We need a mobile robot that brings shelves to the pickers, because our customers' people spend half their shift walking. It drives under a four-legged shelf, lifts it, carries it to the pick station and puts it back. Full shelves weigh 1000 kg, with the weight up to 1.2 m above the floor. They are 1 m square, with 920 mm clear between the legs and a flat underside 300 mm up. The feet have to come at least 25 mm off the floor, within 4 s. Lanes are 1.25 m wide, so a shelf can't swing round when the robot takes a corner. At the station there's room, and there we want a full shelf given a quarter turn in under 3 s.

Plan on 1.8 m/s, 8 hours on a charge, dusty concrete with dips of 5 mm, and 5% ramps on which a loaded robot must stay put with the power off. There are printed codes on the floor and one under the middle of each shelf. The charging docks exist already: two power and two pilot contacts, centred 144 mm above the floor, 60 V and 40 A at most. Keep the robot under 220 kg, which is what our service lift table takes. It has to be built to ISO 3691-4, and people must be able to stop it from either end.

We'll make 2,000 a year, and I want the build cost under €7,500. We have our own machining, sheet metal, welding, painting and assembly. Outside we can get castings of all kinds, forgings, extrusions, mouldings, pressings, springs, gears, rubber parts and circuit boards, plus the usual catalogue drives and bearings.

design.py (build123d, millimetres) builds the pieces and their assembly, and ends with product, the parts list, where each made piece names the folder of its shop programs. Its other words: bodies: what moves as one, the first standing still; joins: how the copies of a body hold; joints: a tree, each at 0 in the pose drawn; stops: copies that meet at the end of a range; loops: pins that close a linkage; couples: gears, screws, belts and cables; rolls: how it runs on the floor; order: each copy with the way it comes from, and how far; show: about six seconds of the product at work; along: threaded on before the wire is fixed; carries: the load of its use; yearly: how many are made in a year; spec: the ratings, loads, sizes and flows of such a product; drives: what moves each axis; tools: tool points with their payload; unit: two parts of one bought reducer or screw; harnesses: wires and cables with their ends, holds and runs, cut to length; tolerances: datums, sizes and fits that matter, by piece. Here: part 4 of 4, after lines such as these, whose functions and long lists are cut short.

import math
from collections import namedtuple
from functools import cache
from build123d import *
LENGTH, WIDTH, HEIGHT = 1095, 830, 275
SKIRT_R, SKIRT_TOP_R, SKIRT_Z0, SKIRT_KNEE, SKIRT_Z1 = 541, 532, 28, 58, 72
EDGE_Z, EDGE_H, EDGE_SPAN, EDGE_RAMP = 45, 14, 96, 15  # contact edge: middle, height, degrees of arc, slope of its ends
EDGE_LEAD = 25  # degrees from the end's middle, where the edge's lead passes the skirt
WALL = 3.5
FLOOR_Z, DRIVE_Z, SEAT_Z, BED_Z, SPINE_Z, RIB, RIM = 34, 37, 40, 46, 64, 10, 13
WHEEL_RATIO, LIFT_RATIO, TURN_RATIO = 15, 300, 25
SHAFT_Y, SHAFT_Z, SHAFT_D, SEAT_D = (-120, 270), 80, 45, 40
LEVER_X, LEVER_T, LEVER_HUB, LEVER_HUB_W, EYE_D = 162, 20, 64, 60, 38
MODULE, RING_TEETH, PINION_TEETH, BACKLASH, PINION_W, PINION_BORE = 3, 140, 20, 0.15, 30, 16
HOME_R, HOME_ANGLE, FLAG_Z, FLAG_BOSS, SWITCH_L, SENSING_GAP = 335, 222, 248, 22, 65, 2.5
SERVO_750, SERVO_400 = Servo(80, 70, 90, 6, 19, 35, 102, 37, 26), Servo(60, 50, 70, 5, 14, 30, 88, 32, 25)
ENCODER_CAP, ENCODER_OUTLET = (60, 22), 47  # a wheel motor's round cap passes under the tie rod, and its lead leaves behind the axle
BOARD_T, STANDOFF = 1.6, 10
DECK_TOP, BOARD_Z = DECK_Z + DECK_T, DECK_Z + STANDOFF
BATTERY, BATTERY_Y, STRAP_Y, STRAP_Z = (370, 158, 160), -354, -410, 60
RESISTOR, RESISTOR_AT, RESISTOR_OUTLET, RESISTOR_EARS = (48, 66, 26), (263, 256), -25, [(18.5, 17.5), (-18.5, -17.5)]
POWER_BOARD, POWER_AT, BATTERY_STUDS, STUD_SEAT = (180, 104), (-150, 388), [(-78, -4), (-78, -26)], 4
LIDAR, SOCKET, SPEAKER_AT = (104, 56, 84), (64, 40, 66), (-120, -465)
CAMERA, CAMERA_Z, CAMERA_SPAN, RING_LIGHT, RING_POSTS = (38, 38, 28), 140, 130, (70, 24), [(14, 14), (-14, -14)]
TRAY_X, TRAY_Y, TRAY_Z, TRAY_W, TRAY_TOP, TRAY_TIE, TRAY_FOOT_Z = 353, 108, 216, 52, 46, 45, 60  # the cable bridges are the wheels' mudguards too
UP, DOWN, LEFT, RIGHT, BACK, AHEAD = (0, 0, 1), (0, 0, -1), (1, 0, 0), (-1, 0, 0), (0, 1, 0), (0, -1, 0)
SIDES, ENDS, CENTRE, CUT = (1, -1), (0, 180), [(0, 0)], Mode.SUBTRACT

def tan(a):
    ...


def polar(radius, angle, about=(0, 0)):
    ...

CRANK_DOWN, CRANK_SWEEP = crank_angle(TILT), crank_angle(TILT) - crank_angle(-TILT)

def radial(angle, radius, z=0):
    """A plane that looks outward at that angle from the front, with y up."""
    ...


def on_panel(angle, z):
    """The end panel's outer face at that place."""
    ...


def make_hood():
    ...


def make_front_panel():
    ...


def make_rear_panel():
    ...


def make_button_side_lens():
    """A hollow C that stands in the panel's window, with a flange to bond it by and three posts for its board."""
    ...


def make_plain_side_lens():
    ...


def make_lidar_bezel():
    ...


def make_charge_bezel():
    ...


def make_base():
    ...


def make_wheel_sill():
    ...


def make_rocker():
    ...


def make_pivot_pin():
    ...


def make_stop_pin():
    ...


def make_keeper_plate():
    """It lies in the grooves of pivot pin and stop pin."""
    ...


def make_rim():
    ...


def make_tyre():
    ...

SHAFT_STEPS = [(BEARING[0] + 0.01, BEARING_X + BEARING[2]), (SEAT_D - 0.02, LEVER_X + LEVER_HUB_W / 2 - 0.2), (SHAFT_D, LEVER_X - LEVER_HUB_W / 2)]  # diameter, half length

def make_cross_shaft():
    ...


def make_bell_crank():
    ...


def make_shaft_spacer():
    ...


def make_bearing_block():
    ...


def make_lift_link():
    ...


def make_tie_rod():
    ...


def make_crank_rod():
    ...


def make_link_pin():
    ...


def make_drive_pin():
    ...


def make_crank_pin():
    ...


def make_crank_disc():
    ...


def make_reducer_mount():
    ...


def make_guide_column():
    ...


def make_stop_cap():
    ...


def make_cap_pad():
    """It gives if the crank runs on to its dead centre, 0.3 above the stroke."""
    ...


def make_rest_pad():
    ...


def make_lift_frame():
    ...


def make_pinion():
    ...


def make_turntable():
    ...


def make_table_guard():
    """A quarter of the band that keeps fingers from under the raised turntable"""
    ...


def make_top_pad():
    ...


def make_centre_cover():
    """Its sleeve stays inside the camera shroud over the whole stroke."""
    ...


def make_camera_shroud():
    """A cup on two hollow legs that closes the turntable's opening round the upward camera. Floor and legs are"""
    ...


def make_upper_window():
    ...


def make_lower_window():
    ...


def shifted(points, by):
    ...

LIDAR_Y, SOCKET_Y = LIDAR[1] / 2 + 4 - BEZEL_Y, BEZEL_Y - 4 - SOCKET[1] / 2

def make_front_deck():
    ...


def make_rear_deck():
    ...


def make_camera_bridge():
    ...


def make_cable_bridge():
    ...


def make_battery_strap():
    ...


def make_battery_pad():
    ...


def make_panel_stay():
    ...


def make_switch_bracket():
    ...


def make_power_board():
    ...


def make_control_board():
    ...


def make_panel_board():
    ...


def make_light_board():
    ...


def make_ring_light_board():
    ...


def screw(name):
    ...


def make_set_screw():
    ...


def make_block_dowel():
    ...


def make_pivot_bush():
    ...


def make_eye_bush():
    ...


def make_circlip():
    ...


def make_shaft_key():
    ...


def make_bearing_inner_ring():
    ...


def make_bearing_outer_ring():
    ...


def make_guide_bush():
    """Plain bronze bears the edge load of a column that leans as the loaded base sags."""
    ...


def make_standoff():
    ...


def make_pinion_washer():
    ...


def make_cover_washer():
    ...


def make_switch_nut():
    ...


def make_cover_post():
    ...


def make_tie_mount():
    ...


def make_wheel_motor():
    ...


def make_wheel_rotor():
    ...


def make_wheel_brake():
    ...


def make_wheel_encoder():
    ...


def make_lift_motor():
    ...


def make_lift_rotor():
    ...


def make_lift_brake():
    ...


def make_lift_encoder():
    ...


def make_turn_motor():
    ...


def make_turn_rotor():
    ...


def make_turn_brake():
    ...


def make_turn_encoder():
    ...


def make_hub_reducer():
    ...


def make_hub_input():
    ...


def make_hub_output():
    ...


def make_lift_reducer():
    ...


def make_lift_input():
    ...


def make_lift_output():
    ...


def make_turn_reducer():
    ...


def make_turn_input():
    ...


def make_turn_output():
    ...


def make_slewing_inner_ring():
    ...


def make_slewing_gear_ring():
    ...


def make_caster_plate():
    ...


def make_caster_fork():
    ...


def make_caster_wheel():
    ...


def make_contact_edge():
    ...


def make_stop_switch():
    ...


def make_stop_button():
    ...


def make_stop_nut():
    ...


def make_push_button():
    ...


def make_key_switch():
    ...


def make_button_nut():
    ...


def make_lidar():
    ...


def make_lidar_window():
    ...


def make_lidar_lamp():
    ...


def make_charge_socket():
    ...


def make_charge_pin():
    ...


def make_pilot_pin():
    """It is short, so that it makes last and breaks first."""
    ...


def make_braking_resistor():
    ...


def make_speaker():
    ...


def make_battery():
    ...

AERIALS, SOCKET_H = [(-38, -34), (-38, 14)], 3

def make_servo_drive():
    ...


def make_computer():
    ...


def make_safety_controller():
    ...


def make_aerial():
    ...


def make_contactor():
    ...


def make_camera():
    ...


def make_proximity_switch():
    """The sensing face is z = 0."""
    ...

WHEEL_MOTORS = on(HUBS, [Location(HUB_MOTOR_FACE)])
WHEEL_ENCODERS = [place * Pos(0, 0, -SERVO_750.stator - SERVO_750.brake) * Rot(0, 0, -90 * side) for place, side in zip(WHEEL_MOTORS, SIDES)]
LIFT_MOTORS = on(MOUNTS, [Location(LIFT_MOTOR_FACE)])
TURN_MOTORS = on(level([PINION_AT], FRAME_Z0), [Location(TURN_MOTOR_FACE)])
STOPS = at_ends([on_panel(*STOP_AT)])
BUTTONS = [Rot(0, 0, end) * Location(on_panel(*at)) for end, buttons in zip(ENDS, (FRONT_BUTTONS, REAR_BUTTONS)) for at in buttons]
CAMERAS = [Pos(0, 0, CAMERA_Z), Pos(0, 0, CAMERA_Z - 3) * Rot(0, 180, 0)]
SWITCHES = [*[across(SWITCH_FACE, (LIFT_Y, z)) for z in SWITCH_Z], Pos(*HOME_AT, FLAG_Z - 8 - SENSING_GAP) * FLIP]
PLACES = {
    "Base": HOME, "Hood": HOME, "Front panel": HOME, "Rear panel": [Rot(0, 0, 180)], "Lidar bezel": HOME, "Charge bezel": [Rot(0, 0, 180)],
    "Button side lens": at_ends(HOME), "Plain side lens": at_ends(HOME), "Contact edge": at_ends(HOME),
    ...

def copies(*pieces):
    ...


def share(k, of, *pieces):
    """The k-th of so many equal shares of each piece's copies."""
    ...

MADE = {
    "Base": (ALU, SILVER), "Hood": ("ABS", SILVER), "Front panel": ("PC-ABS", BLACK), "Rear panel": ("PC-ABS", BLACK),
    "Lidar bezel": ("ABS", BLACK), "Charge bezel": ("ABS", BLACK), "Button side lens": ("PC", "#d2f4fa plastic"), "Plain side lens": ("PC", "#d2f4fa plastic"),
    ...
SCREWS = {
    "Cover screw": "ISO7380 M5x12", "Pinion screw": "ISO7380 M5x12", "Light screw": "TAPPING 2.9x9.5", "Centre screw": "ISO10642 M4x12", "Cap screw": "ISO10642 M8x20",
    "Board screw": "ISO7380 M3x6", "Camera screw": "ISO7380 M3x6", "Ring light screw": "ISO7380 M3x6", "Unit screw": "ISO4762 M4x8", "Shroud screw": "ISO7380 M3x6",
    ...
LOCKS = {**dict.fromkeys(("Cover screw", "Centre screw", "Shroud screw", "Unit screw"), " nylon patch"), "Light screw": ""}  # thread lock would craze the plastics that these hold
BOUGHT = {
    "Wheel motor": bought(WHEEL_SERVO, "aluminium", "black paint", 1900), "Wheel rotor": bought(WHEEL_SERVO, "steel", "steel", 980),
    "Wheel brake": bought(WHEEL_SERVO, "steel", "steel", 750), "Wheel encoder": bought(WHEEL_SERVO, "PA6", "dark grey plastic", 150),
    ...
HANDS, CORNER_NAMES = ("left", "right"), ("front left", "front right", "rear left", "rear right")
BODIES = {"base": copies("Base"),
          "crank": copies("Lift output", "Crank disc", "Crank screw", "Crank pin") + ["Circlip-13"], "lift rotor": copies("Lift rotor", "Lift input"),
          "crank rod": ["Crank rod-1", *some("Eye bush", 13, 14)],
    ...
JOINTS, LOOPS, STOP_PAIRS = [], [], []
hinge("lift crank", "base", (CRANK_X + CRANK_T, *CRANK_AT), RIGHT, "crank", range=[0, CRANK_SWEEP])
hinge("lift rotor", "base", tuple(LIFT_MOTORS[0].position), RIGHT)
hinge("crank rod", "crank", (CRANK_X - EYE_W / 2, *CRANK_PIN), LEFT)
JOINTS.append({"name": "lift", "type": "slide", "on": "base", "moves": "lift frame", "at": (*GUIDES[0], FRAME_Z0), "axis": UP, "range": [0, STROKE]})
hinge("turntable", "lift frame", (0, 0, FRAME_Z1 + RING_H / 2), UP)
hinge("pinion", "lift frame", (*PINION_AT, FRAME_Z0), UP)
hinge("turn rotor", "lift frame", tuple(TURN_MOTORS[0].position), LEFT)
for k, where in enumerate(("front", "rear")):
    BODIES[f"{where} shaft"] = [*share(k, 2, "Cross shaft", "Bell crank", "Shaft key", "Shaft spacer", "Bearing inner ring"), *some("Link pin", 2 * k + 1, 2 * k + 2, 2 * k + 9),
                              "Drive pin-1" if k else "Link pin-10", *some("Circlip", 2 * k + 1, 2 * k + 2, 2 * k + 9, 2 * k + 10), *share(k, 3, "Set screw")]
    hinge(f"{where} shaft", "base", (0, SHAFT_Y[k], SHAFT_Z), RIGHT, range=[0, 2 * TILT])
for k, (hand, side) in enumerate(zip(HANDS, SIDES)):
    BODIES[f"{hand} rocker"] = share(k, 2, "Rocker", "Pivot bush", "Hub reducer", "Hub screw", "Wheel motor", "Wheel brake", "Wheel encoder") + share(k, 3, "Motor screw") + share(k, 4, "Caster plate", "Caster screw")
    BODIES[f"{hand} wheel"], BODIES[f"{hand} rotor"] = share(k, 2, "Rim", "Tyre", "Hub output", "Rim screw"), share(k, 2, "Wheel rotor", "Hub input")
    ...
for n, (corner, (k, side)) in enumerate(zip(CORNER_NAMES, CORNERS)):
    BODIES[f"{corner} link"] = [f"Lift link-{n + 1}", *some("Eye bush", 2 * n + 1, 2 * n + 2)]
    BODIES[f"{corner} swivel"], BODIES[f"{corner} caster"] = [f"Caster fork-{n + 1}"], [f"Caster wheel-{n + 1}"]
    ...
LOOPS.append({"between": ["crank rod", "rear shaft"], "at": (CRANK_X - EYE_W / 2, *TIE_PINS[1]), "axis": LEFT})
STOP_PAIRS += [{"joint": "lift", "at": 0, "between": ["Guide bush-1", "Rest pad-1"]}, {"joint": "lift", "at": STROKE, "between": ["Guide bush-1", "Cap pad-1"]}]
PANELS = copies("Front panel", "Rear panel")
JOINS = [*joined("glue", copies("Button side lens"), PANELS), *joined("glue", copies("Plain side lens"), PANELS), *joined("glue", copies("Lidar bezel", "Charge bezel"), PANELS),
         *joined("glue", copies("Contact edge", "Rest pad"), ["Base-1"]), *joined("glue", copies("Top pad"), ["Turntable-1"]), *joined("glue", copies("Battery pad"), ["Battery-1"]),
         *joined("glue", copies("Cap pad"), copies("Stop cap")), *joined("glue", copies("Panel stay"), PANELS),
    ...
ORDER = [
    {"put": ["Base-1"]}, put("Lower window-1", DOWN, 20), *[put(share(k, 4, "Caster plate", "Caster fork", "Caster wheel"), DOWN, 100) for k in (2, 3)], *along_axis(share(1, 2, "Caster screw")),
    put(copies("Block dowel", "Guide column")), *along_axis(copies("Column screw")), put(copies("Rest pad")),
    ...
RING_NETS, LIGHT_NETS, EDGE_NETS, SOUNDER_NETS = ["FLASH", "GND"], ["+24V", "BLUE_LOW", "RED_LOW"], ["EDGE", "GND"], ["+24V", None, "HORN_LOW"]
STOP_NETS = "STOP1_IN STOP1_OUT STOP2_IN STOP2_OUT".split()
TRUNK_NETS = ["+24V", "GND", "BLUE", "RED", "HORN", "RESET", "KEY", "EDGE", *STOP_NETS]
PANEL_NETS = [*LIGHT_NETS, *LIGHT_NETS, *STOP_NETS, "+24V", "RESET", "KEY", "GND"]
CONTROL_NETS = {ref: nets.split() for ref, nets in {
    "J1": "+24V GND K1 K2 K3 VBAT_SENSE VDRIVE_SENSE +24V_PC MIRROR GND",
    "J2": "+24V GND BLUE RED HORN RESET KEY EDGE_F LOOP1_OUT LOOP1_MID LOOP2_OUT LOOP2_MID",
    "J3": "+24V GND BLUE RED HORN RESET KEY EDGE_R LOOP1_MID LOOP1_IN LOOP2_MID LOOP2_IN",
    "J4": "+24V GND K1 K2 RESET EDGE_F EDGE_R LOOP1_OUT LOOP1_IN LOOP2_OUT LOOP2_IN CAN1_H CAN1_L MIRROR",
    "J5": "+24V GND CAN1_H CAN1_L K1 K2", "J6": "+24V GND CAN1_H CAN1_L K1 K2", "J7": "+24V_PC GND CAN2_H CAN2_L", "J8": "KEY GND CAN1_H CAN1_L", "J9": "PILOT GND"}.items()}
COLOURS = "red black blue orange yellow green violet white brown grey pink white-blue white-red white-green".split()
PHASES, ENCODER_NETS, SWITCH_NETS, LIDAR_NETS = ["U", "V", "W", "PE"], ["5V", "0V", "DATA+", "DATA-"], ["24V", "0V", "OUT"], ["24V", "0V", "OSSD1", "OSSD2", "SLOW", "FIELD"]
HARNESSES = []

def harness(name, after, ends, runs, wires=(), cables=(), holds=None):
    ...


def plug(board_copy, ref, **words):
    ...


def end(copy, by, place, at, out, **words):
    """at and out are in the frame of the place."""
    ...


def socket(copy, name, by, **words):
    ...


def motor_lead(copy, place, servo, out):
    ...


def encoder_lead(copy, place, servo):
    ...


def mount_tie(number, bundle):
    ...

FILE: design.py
def bridge_ties(x, bundle):
    """One tie on each of a cable bridge's slopes, and one on its top."""
    lift, bridge = 0.3 + bundle / 2, f"Cable bridge-{1 if x > 0 else 2}"
    y, z = polar(lift, 45, polar(TRAY_TIE, -45, (TRAY_TOP + tan(22.5), TRAY_Z)))
    return {name: {"tie": bridge, "at": (x, way * y, z if way else TRAY_Z + lift), "along": (0, 1, -way)} for name, way in (("fore", -1), ("mid", 0), ("aft", 1))}


def braid(*via):
    return {"via": list(via), "cover": "braid"}


def loose(a, b, nets, size, amps, far_nets=None, first=1):
    """Single wires pin to pin; those at the first end begin at the pin named."""
    return [[net if net == far else f"{net}>{far}", f"{a}.{first + k}", f"{b}.{k + 1}", f"{size} {COLOURS[k]}", amps] for k, (net, far) in enumerate(zip(nets, far_nets or nets)) if net]


def heavy_pair(a, b, plus, size, amps):
    return [["GND", f"{a}.1", f"{b}.1", f"{size} black silicone", amps], [plus, f"{a}.2", f"{b}.2", f"{size} red silicone", amps]]


def cable(kind, a, b, nets, amps, far_nets=None):
    return {"kind": f"{len(nets)}x{kind}", "from": a, "to": b, "cores": [[wire[0], str(k), str(k), COLOURS[k - 1], amps] for k, wire in enumerate(loose(a, b, nets, "", amps, far_nets), 1)]}


def named(axis, nets):
    return [f"{axis}_{net}".upper().replace(" ", "_") for net in nets]


def motor_wires(axis, size, amps):
    brake = [[net, f"motor.{k}", f"power.{k}", f"AWG16 {COLOURS[k]} silicone", 0.4] for k, net in enumerate(named(axis, ["BRAKE+", "BRAKE-"]), 5)]
    return [[net, f"motor.{k}", f"power.{k}", f"{size} {colour} silicone", amps * (k < 4)]
            for k, (net, colour) in enumerate(zip(named(axis, PHASES), ("red", "white", "black", "green-yellow")), 1)] + brake


def encoder_cable(axis):
    return cable("0.14 screened robot cable", "encoder", "feedback", named(axis, ENCODER_NETS), 0.1)


WIRED, OVER_BRIDGE = copies("Tie mount")[-1], ("fore", 98, "mid", 98, "aft")
harness("Battery leads", WIRED,
        {"pack": end("Battery-1", "SB50", PLACES["Battery"][0], (-BATTERY[0] / 2, 34, 120), RIGHT),
         **{pole: plug("Power board-1", ref, by="ring M5", at=(*at, BOARD_Z + BOARD_T + STUD_SEAT), out=RIGHT, row=UP) for pole, ref, at in zip(("plus", "minus"), ("J1", "J6"), shifted(BATTERY_STUDS, POWER_AT))}},
        [braid("pack", 170, (-295, -310, 150), "lug", 195, (-362, -150, 152), *OVER_BRIDGE, 315, (-372, 140, 165), (-366, 255, 186), "fork"), ["fork", 88, "plus"], ["fork", 76, "minus"]],
        [["GND", "pack.1", "minus.1", "AWG6 black silicone", 45], ["BAT", "pack.2", "plus.1", "AWG6 red silicone", 45]],
        holds={"lug": mount_tie(9, 15), **bridge_ties(-TRAY_X - 9, 15), "fork": {"at": (-305, 342, 142), "along": (0.7, 0.7, -0.2)}})
harness("Charge leads", WIRED, {"dock": end("Charge socket-1", "lead", PLACES["Charge socket"][0], (-SOCKET[0] / 2, -10, 56), RIGHT, pitch=7), "board": plug("Power board-1", "J2")},
        [braid("dock", 255, (-105, 460, 182), (-175, 430, 200), (-220, 416, 182), "board")], heavy_pair("dock", "board", "CHARGE", "AWG8", 30))
harness("Dock pilot", WIRED, {"dock": end("Charge socket-1", "lead", PLACES["Charge socket"][0], (SOCKET[0] / 2, 0, 40), LEFT), "board": plug("Control board-1", "J9")},
        [{"via": ["dock", 140, (110, 450, 152), "board"], "cover": "twisted"}], loose("dock", "board", CONTROL_NETS["J9"], "AWG24", 0.01))
harness("Rear loom", WIRED,
        {"link": plug("Power board-1", "J5"), "feed l": plug("Power board-1", "J3", keyed="label"), "feed r": plug("Power board-1", "J4", keyed="label"),
         "control": plug("Control board-1", "J1"), "can l": plug("Control board-1", "J5", keyed="label"), "can r": plug("Control board-1", "J6", keyed="label"), "host": plug("Control board-1", "J7", keyed="label"),
         "supply l": socket("Servo drive-1", "supply", "XT90"), "bus l": socket("Servo drive-1", "bus", "Micro-Fit 2x3"), "supply r": socket("Servo drive-2", "supply", "XT90"),
         "bus r": socket("Servo drive-2", "bus", "Micro-Fit 2x3"), "computer": socket("Computer-1", "supply", "Micro-Fit 2x2")},
        [["control", 85, "left"], ["host", 125, (105, 356, 166), "left"], ["can r", 165, (125, 358, 174), "left"], ["left", 60, "right"],
         ["link", 140, (-95, 344, 172), "right"], ["feed l", 170, (-68, 340, 182), (-20, 338, 186), "left"],
         ["left", 275, (150, 374, 172), (235, 385, 140), "deck l"], ["can l", 165, (232, 398, 150), "deck l"],
         ["deck l", 145, (285, 290, 140), "supply l"], ["deck l", 165, (300, 295, 135), "bus l"],
         ["right", 300, (-150, 372, 180), (-238, 388, 150), "deck r"], ["feed r", 230, (-150, 362, 172), (-236, 384, 152), "deck r"],
         ["deck r", 195, (-296, 300, 132), (-335, 278, 146), (-360, 260, 132), "supply r"], ["deck r", 150, (-300, 292, 130), "bus r"], ["deck r", 290, (-300, 285, 135), (-306, 220, 150), (-275, 170, 142), "computer"]],
        [*loose("link", "control", CONTROL_NETS["J1"], "AWG20", 2), *heavy_pair("feed l", "supply l", "DRIVE_L", "AWG8", 32), *heavy_pair("feed r", "supply r", "DRIVE_R", "AWG8", 32)],
        [cable("0.14 screened cable", "can l", "bus l", CONTROL_NETS["J5"], 0.1), cable("0.14 screened cable", "can r", "bus r", CONTROL_NETS["J6"], 0.1),
         cable("0.25 screened cable", "host", "computer", CONTROL_NETS["J7"], 0.5)],
        {"left": mount_tie(4, 14), "right": mount_tie(5, 14), "deck l": mount_tie(6, 10), "deck r": mount_tie(7, 12)})
harness("Safety link", WIRED, {"board": plug("Control board-1", "J4"), "unit": socket("Safety controller-1", "loops", "Micro-Fit 2x7")},
        [["board", 140, (55, 387, 190), "unit"]], loose("board", "unit", CONTROL_NETS["J4"], "AWG24", 0.5))
harness("Front trunk", WIRED,
        {"panel": plug("Panel board-1", "J1"), "board": plug("Control board-1", "J2", keyed="length"), "lidar": end("Lidar-1", "lead", PLACES["Lidar"][0], (LIDAR[0] / 2, 16, 70), LEFT),
         "safety": socket("Safety controller-1", "lidar", "Micro-Fit 2x3", keyed="label"), "pack": end("Battery-1", "M8 4", PLACES["Battery"][0], (BATTERY[0] / 2, 34, 135), LEFT), "bms": plug("Control board-1", "J8")},
        [["panel", 140, (118, -452, 190), "top"], ["lidar", 140, (100, -446, 205), "top"], ["pack", 170, (295, -310, 155), "lug"],
         braid("top", 265, (235, -365, 200), (305, -315, 155), "lug", 195, (353, -150, 152), *OVER_BRIDGE, 305, (372, 145, 170), (362, 240, 178), "fork"),
         ["fork", 135, "board"], ["fork", 165, (222, 410, 172), "bms"], ["fork", 305, (200, 400, 200), (80, 410, 198), "safety"]], (),
        [cable("0.14 cable", "panel", "board", TRUNK_NETS, 0.3, CONTROL_NETS["J2"]), cable("0.14 screened cable", "lidar", "safety", named("lidar", LIDAR_NETS), 0.15),
         cable("0.14 screened cable", "pack", "bms", CONTROL_NETS["J8"], 0.05)],
        {"top": mount_tie(2, 10), "lug": mount_tie(8, 12), **bridge_ties(TRAY_X, 12), "fork": {"at": (285, 335, 196), "along": (-0.7, 0.7, 0)}})
harness("Rear trunk", WIRED, {"panel": plug("Panel board-2", "J1"), "board": plug("Control board-1", "J3", keyed="length")},
        [["panel", 285, (-90, 448, 168), (0, 442, 168), (75, 432, 168), "board"]], cables=[cable("0.14 cable", "panel", "board", TRUNK_NETS, 0.3, CONTROL_NETS["J3"])])
for k, (hand, side) in enumerate(zip(HANDS, SIDES), 1):
    drive, rearward = f"Servo drive-{k}", (side, 0, 0)
    harness(f"{hand.title()} wheel leads", WIRED,
            {"motor": motor_lead(f"Wheel motor-{k}", WHEEL_MOTORS[k - 1], SERVO_750, rearward), "power": socket(drive, "wheel power", "Mega-Fit 2x3", keyed="coded housing"),
             "encoder": end(f"Wheel encoder-{k}", "lead", WHEEL_ENCODERS[k - 1], (0, ENCODER_OUTLET, -5), UP), "feedback": socket(drive, "wheel encoder", "JST PA 4")},
            [braid("motor", 275, (side * 225, 48, 152), (side * 280, 62, 162), (side * 312, 115, 160), "power"),
             ["encoder", 355, (side * 215, 48, 112), (side * 280, 56, 146), (side * 312, 122, 178), (side * 342, 158, 145), "feedback"]], motor_wires(hand, "AWG14", 19), [encoder_cable(hand)])
    harness(f"{hand.title()} resistor leads", WIRED,
            {"resistor": end(f"Braking resistor-{k}", "lead", PLACES["Braking resistor"][k - 1], (0, RESISTOR_OUTLET, RESISTOR[2] + SOCKET_H), UP, pitch=4), "chopper": socket(drive, "resistor", "XT30")},
            [["resistor", 150, (side * 275, 231, 112), (side * 320, 233, 132), "chopper"]],
            [[net, f"resistor.{pin}", f"chopper.{pin}", "AWG16 white silicone", 3] for pin, net in enumerate(named(hand, ["LINK", "CHOPPER"]), 1)])
harness("Lift leads", WIRED,
        {"motor": motor_lead("Lift motor-1", LIFT_MOTORS[0], SERVO_750, DOWN), "power": socket("Servo drive-1", "power", "Mega-Fit 2x3"),
         "encoder": encoder_lead("Lift encoder-1", LIFT_MOTORS[0], SERVO_750), "feedback": socket("Servo drive-1", "encoder", "JST XA 4")},
        [braid("motor", 220, (240, 134, 172), (295, 175, 178), "power"), ["encoder", 195, (315, 140, 176), (342, 185, 150), "feedback"]], motor_wires("lift", "AWG14", 19), [encoder_cable("lift")])
for k, (name, by, length) in enumerate((("Low switch", "JST XA 3", 130), ("High switch", "JST PA 3", 180)), 1):
    harness(f"{name} lead", WIRED, {"switch": end(f"Proximity switch-{k}", "lead", SWITCHES[k - 1], (0, 0, SWITCH_L), UP), "input": socket("Servo drive-1", f"switch {k}", by)},
            [["switch", length, "input"]], cables=[cable("0.14 cable", "switch", "input", named(name, SWITCH_NETS), 0.02)])
harness("Turntable loom", WIRED,
        {"motor": motor_lead("Turn motor-1", TURN_MOTORS[0], SERVO_400, DOWN), "power": socket("Servo drive-2", "power", "Mega-Fit 2x3"),
         "encoder": encoder_lead("Turn encoder-1", TURN_MOTORS[0], SERVO_400), "feedback": socket("Servo drive-2", "encoder", "JST XA 4"),
         "switch": end("Proximity switch-3", "lead", SWITCHES[2], (0, 0, SWITCH_L), UP), "input": socket("Servo drive-2", "switch 1", "JST XA 3", fitted_in_place=True)},
        [["motor", 140, (-105, -232, 170), "frame"], ["encoder", 85, "frame"], braid("frame", 305, (-260, -255, 168), (-325, -215, 155), (-342, -135, 162), *OVER_BRIDGE, 175, (-352, 150, 165), "power"),
         ["switch", 215, (-270, -195, 140), (-325, -150, 155), "fore"], ["aft", 180, (-340, 160, 165), "feedback"], ["aft", 195, (-325, 170, 165), "input"]],
        motor_wires("turn", "AWG16", 10), [encoder_cable("turn"), cable("0.14 robot cable", "switch", "input", named("home", SWITCH_NETS), 0.02)],
        {"frame": mount_tie(1, 12), **bridge_ties(8 - TRAY_X, 13)})
harness("Camera leads", WIRED,
        {name: where for k, place in enumerate(CAMERAS, 1) for name, where in (
            (f"camera {k}", end(f"Camera-{k}", "lead", place, (0, -CAMERA[1] / 2, CAMERA[2] / 2), AHEAD)), (f"ring {k}", plug(f"Ring light board-{k}", "J1")),
            (f"usb {k}", socket("Computer-1", f"camera {k}", "USB-A", exit=LEFT, row=BACK, keyed="serial number")), (f"flash {k}", socket("Computer-1", f"light {k}", "JST XH 2", keyed="colour")))},
        [["camera 1", 145, (-35, -62, 146), "leg"], ["camera 2", 135, (-36, -58, 120), "leg"], ["ring 1", 150, (-40, -66, 160), "leg"], ["ring 2", 130, (-40, -62, 106), "leg"],
         braid("leg", 100, (-88, 34, 122), "fork"), ["fork", 85, "usb 1"], ["fork", 95, (-160, 85, 126), "usb 2"], ["fork", 130, (-205, 66, 138), "flash 1"], ["fork", 145, (-205, 72, 146), "flash 2"]],
        [wire for k in (1, 2) for wire in loose(f"ring {k}", f"flash {k}", RING_NETS, "AWG26", 0.04)],
        [{"kind": "USB cable", "d": 3.5, "from": f"camera {k}", "to": f"usb {k}", "amps": 0.3} for k in (1, 2)],
        {"leg": mount_tie(3, 8), "fork": {"at": (-128, 58, 128), "along": (-0.9, 0.4, 0)}})
for k, (name, turn) in enumerate(zip(("Front", "Rear"), ENDS), 1):
    near = lambda angle, radius, z: tuple(radial(angle + turn, radius, z).origin)
    taped = lambda angle, z: {"by": "tape", "on": PANELS[k - 1], "at": tuple(on_panel(angle + turn, z).offset(-WALL - 3.5).origin), "along": tuple(radial(angle + turn, 0).x_dir)}
    buttons = dict(zip(("reset", "key"), (0,) if k == 1 else (1, 2)))
    harness(f"{name} panel loom", f"Light screw-{6 * k}",
            {"board": plug(f"Panel board-{k}", "J2", after=f"@{name.lower()} end"), "near light": plug(f"Light board-{2 * k - 1}", "J1"), "far light": plug(f"Light board-{2 * k}", "J1"),
             "stop": end(f"Stop switch-{k}", "solder", STOPS[k - 1], (0, 0, -46), DOWN, pitch=4),
             **{button: end(copies("Push button", "Key switch")[n], "solder", BUTTONS[n], (0, 0, -30), DOWN, pitch=5) for button, n in buttons.items()}},
            [["board", 80, "first", 95, near(25, 509, 177), "fork"], ["fork", 195, near(38, 445, 170), "near light"], ["fork", 120, near(35, 458, 160), "stop"],
             *[["fork", length, button] for button, length in zip(buttons, (65, 50))],
             ["board", 105, near(15, 505, 175), "second", 105, "middle", 115, "third", 80, "last", 280, near(-25, 509, 182), near(-32, 476, 174), near(-44, 448, 160), "far light"]],
            [*loose("board", "near light", LIGHT_NETS, "AWG24", 0.1), *loose("board", "far light", LIGHT_NETS, "AWG24", 0.1, first=4), *loose("board", "stop", STOP_NETS, "AWG24", 0.02, first=7),
             *[wire for button, first in zip(buttons, (11, 13)) for wire in loose("board", button, PANEL_NETS[first - 1:first + 1], "AWG24", 0.02, first=first)]],
            holds={"first": taped(20, 176), "second": taped(11, 210), "middle": taped(0, 213), "third": taped(-12, 210), "last": taped(-20, 190),
                   "fork": {"at": near(29, 482, 178), "along": tuple(radial(75 + turn, 0).x_dir)}})
    harness(f"{name} edge lead", f"Contact edge-{k}",
            {"edge": end(f"Contact edge-{k}", "lead", Location(radial(EDGE_LEAD + turn, SKIRT_R - RIM - 3, EDGE_Z)), (0, 0, 0), DOWN), "board": plug(f"Panel board-{k}", "J3", fitted_in_place=True)},
            [{"via": ["edge", 230, near(25, 508, 64), near(24, 517, 108), near(16, 505, 150), "board"], "cover": "twisted"}], loose("edge", "board", EDGE_NETS, "AWG24", 0.01))
harness("Sounder lead", WIRED, {"sounder": end("Speaker-1", "lead", PLACES["Speaker"][0], (25, 0, 18), LEFT), "board": plug("Panel board-1", "J4")},
        [{"via": ["sounder", 150, (-68, -452, 175), "top", 145, (72, -446, 185), "board"], "cover": "twisted"}], loose("sounder", "board", SOUNDER_NETS, "AWG24", 0.1),
        holds={"top": {"by": "tape", "on": "Lidar-1", "at": (0, LIDAR_Y + 22, DECK_TOP + LIDAR[2] + 2), "along": LEFT}})


def placed(piece, shape):
    return [place * shape for place in PLACES[piece]]


if __name__ == "__main__":
    assembly = Compound(children=[
        *placed("Base", make_base()),  # Base
        *placed("Hood", make_hood()),  # Hood
        *placed("Front panel", make_front_panel()),  # Front panel
        *placed("Rear panel", make_rear_panel()),  # Rear panel
        *placed("Lidar bezel", make_lidar_bezel()),  # Lidar bezel
        *placed("Charge bezel", make_charge_bezel()),  # Charge bezel
        *placed("Button side lens", make_button_side_lens()),  # Button side lens
        *placed("Plain side lens", make_plain_side_lens()),  # Plain side lens
        *placed("Contact edge", make_contact_edge()),  # Contact edge
        *placed("Cover washer", make_cover_washer()),  # Cover washer
        *placed("Cover screw", screw(SCREWS["Cover screw"])),  # Cover screw
        *placed("Light board", make_light_board()),  # Light board
        *placed("Light screw", screw(SCREWS["Light screw"])),  # Light screw
        *placed("Stop switch", make_stop_switch()),  # Stop switch
        *placed("Stop button", make_stop_button()),  # Stop button
        *placed("Stop nut", make_stop_nut()),  # Stop nut
        *placed("Push button", make_push_button()),  # Push button
        *placed("Key switch", make_key_switch()),  # Key switch
        *placed("Button nut", make_button_nut()),  # Button nut
        *placed("Caster plate", make_caster_plate()),  # Caster plate
        *placed("Caster fork", make_caster_fork()),  # Caster fork
        *placed("Caster wheel", make_caster_wheel()),  # Caster wheel
        *placed("Caster screw", screw(SCREWS["Caster screw"])),  # Caster screw
        *placed("Rocker", make_rocker()),  # Rocker
        *placed("Pivot bush", make_pivot_bush()),  # Pivot bush
        *placed("Pivot pin", make_pivot_pin()),  # Pivot pin
        *placed("Keeper plate", make_keeper_plate()),  # Keeper plate
        *placed("Keeper screw", screw(SCREWS["Keeper screw"])),  # Keeper screw
        *placed("Stop pin", make_stop_pin()),  # Stop pin
        *placed("Hub reducer", make_hub_reducer()),  # Hub reducer
        *placed("Hub input", make_hub_input()),  # Hub input
        *placed("Hub output", make_hub_output()),  # Hub output
        *placed("Hub screw", screw(SCREWS["Hub screw"])),  # Hub screw
        *placed("Wheel motor", make_wheel_motor()),  # Wheel motor
        *placed("Wheel rotor", make_wheel_rotor()),  # Wheel rotor
        *placed("Wheel brake", make_wheel_brake()),  # Wheel brake
        *placed("Wheel encoder", make_wheel_encoder()),  # Wheel encoder
        *placed("Motor screw", screw(SCREWS["Motor screw"])),  # Motor screw
        *placed("Rim", make_rim()),  # Rim
        *placed("Tyre", make_tyre()),  # Tyre
        *placed("Rim screw", screw(SCREWS["Rim screw"])),  # Rim screw
        *placed("Wheel sill", make_wheel_sill()),  # Wheel sill
        *placed("Sill screw", screw(SCREWS["Sill screw"])),  # Sill screw
        *placed("Cross shaft", make_cross_shaft()),  # Cross shaft
        *placed("Bell crank", make_bell_crank()),  # Bell crank
        *placed("Shaft key", make_shaft_key()),  # Shaft key
        *placed("Shaft spacer", make_shaft_spacer()),  # Shaft spacer
        *placed("Bearing inner ring", make_bearing_inner_ring()),  # Bearing inner ring
        *placed("Bearing outer ring", make_bearing_outer_ring()),  # Bearing outer ring
        *placed("Bearing block", make_bearing_block()),  # Bearing block
        *placed("Block dowel", make_block_dowel()),  # Block dowel
        *placed("Block screw", screw(SCREWS["Block screw"])),  # Block screw
        *placed("Lift link", make_lift_link()),  # Lift link
        *placed("Tie rod", make_tie_rod()),  # Tie rod
        *placed("Crank rod", make_crank_rod()),  # Crank rod
        *placed("Eye bush", make_eye_bush()),  # Eye bush
        *placed("Link pin", make_link_pin()),  # Link pin
        *placed("Drive pin", make_drive_pin()),  # Drive pin
        *placed("Crank pin", make_crank_pin()),  # Crank pin
        *placed("Circlip", make_circlip()),  # Circlip
        *placed("Set screw", make_set_screw()),  # Set screw
        *placed("Reducer mount", make_reducer_mount()),  # Reducer mount
        *placed("Mount screw", screw(SCREWS["Mount screw"])),  # Mount screw
        *placed("Lift reducer", make_lift_reducer()),  # Lift reducer
        *placed("Lift input", make_lift_input()),  # Lift input
        *placed("Lift output", make_lift_output()),  # Lift output
        *placed("Lift reducer screw", screw(SCREWS["Lift reducer screw"])),  # Lift reducer screw
        *placed("Lift motor", make_lift_motor()),  # Lift motor
        *placed("Lift rotor", make_lift_rotor()),  # Lift rotor
        *placed("Lift brake", make_lift_brake()),  # Lift brake
        *placed("Lift encoder", make_lift_encoder()),  # Lift encoder
        *placed("Crank disc", make_crank_disc()),  # Crank disc
        *placed("Crank screw", screw(SCREWS["Crank screw"])),  # Crank screw
        *placed("Guide column", make_guide_column()),  # Guide column
        *placed("Column screw", screw(SCREWS["Column screw"])),  # Column screw
        *placed("Rest pad", make_rest_pad()),  # Rest pad
        *placed("Cap pad", make_cap_pad()),  # Cap pad
        *placed("Stop cap", make_stop_cap()),  # Stop cap
        *placed("Cap screw", screw(SCREWS["Cap screw"])),  # Cap screw
        *placed("Lift frame", make_lift_frame()),  # Lift frame
        *placed("Guide bush", make_guide_bush()),  # Guide bush
        *placed("Bushing screw", screw(SCREWS["Bushing screw"])),  # Bushing screw
        *placed("Slewing inner ring", make_slewing_inner_ring()),  # Slewing inner ring
        *placed("Slewing gear ring", make_slewing_gear_ring()),  # Slewing gear ring
        *placed("Slewing screw", screw(SCREWS["Slewing screw"])),  # Slewing screw
        *placed("Turn reducer", make_turn_reducer()),  # Turn reducer
        *placed("Turn input", make_turn_input()),  # Turn input
        *placed("Turn output", make_turn_output()),  # Turn output
        *placed("Turn reducer screw", screw(SCREWS["Turn reducer screw"])),  # Turn reducer screw
        *placed("Turn motor", make_turn_motor()),  # Turn motor
        *placed("Turn rotor", make_turn_rotor()),  # Turn rotor
        *placed("Turn brake", make_turn_brake()),  # Turn brake
        *placed("Turn encoder", make_turn_encoder()),  # Turn encoder
        *placed("Turn motor screw", screw(SCREWS["Turn motor screw"])),  # Turn motor screw
        *placed("Pinion", make_pinion()),  # Pinion
        *placed("Pinion washer", make_pinion_washer()),  # Pinion washer
        *placed("Pinion screw", screw(SCREWS["Pinion screw"])),  # Pinion screw
        *placed("Turntable", make_turntable()),  # Turntable
        *placed("Turntable screw", screw(SCREWS["Turntable screw"])),  # Turntable screw
        *placed("Home flag", screw(SCREWS["Home flag"])),  # Home flag
        *placed("Table guard", make_table_guard()),  # Table guard
        *placed("Guard screw", screw(SCREWS["Guard screw"])),  # Guard screw
        *placed("Top pad", make_top_pad()),  # Top pad
        *placed("Centre cover", make_centre_cover()),  # Centre cover
        *placed("Centre screw", screw(SCREWS["Centre screw"])),  # Centre screw
        *placed("Switch bracket", make_switch_bracket()),  # Switch bracket
        *placed("Proximity switch", make_proximity_switch()),  # Proximity switch
        *placed("Switch nut", make_switch_nut()),  # Switch nut
        *placed("Camera bridge", make_camera_bridge()),  # Camera bridge
        *placed("Camera", make_camera()),  # Camera
        *placed("Camera screw", screw(SCREWS["Camera screw"])),  # Camera screw
        *placed("Camera shroud", make_camera_shroud()),  # Camera shroud
        *placed("Shroud screw", screw(SCREWS["Shroud screw"])),  # Shroud screw
        *placed("Upper window", make_upper_window()),  # Upper window
        *placed("Lower window", make_lower_window()),  # Lower window
        *placed("Ring light board", make_ring_light_board()),  # Ring light board
        *placed("Ring light screw", screw(SCREWS["Ring light screw"])),  # Ring light screw
        *placed("Cable bridge", make_cable_bridge()),  # Cable bridge
        *placed("Battery", make_battery()),  # Battery
        *placed("Battery strap", make_battery_strap()),  # Battery strap
        *placed("Battery pad", make_battery_pad()),  # Battery pad
        *placed("Bracket screw", screw(SCREWS["Bracket screw"])),  # Bracket screw
        *placed("Servo drive", make_servo_drive()),  # Servo drive
        *placed("Braking resistor", make_braking_resistor()),  # Braking resistor
        *placed("Resistor screw", screw(SCREWS["Resistor screw"])),  # Resistor screw
        *placed("Computer", make_computer()),  # Computer
        *placed("Aerial", make_aerial()),  # Aerial
        *placed("Case screw", screw(SCREWS["Case screw"])),  # Case screw
        *placed("Front deck", make_front_deck()),  # Front deck
        *placed("Rear deck", make_rear_deck()),  # Rear deck
        *placed("Deck screw", screw(SCREWS["Deck screw"])),  # Deck screw
        *placed("Cover post", make_cover_post()),  # Cover post
        *placed("Panel stay", make_panel_stay()),  # Panel stay
        *placed("Stay screw", screw(SCREWS["Stay screw"])),  # Stay screw
        *placed("Standoff", make_standoff()),  # Standoff
        *placed("Board screw", screw(SCREWS["Board screw"])),  # Board screw
        *placed("Panel board", make_panel_board()),  # Panel board
        *placed("Power board", make_power_board()),  # Power board
        *placed("Control board", make_control_board()),  # Control board
        *placed("Contactor", make_contactor()),  # Contactor
        *placed("Safety controller", make_safety_controller()),  # Safety controller
        *placed("Lidar", make_lidar()),  # Lidar
        *placed("Lidar window", make_lidar_window()),  # Lidar window
        *placed("Lidar lamp", make_lidar_lamp()),  # Lidar lamp
        *placed("Speaker", make_speaker()),  # Speaker
        *placed("Charge socket", make_charge_socket()),  # Charge socket
        *placed("Charge pin", make_charge_pin()),  # Charge pin
        *placed("Pilot pin", make_pilot_pin()),  # Pilot pin
        *placed("Unit screw", screw(SCREWS["Unit screw"])),  # Unit screw
        *placed("Tie mount", make_tie_mount()),  # Tie mount
    ])

def fitted(size, *points):
    return {"general": "ISO 2768-mK", "features": [{"at": at, "size": size} for at in points]}


TABLE_RATIO = RING_TEETH / PINION_TEETH
product = {
    "name": "Shelf-lifting warehouse mobile robot",
    "yearly": 2000,
    "pieces": {**{name: {"folder": name.lower().replace(" ", "_"), "material": material, "finish": finish} for name, (material, finish) in MADE.items()},
               **{name: {"bought": size + LOCKS.get(name, " thread lock"), "finish": "stainless steel" if name == "Cover screw" else "blackened steel"}
                  for name, size in SCREWS.items()}, **BOUGHT},
    "bodies": BODIES, "joins": JOINS, "joints": JOINTS, "loops": LOOPS, "stops": STOP_PAIRS,
    "couples": [*[{"follows": f"{hand} rotor", "drive": f"{hand} wheel", "ratio": WHEEL_RATIO, "between": share(k, 2, "Hub input", "Hub output"), "unit": True} for k, hand in enumerate(HANDS)],
                {"follows": "lift rotor", "drive": "lift crank", "ratio": LIFT_RATIO, "between": copies("Lift input", "Lift output"), "unit": True},
                {"follows": "pinion", "drive": "turntable", "ratio": -TABLE_RATIO, "between": copies("Pinion", "Slewing gear ring")},
                {"follows": "turn rotor", "drive": "pinion", "ratio": TURN_RATIO, "between": copies("Turn input", "Turn output"), "unit": True}],
    "drives": [*[{"joint": f"{hand} wheel", "by": share(k, 2, "Wheel motor", "Wheel rotor"), "rated": 34, "peak": 100, "speed": 1150, "brake": True} for k, hand in enumerate(HANDS)],
               {"joint": "lift crank", "by": copies("Lift motor", "Lift rotor"), "rated": 450, "peak": 700, "speed": 55, "brake": True},  # the reducer's ratings; the drive limits the current to them
               {"joint": "turntable", "by": copies("Turn motor", "Turn rotor"), "rated": 190, "peak": 280, "speed": 90, "brake": True}],
    "rolls": {"along": AHEAD, "wheels": [*[[f"{hand} wheel", f"Tyre-{k + 1}"] for k, hand in enumerate(HANDS)],
                                         *[[f"{corner} caster", f"Caster wheel-{k + 1}"] for k, corner in enumerate(CORNER_NAMES)]]},
    "tools": [{"on": "Turntable-1", "at": [0, 0, HEIGHT], "payload_kg": 1000}],
    "carries": [{"on": copies("Top pad"), "newtons": 9810}],
    "tolerances": {"Bell crank": fitted("H7", (0, -SEAT_D / 2, 0)), "Cross shaft": fitted("h7", *[(0, -SHAFT_STEPS[1][0] / 2, side * LEVER_X) for side in SIDES])},
    "harnesses": HARNESSES, "order": ORDER,
    "show": [{"light": True, "seconds": 0.3}, {"move": {"roll": 500}, "seconds": 1.5}, {"move": {"lift crank": CRANK_SWEEP}, "seconds": 3.2},
             {"move": {"turntable": 180}, "seconds": 3}, {"move": {"roll": 0}, "seconds": 2}],
    "spec": {"size": [WIDTH, LENGTH, HEIGHT], "grams": 197000, "volts": 50.4, "watts": 230, "run_hours": 8, "celsius": [-10, 45]}}
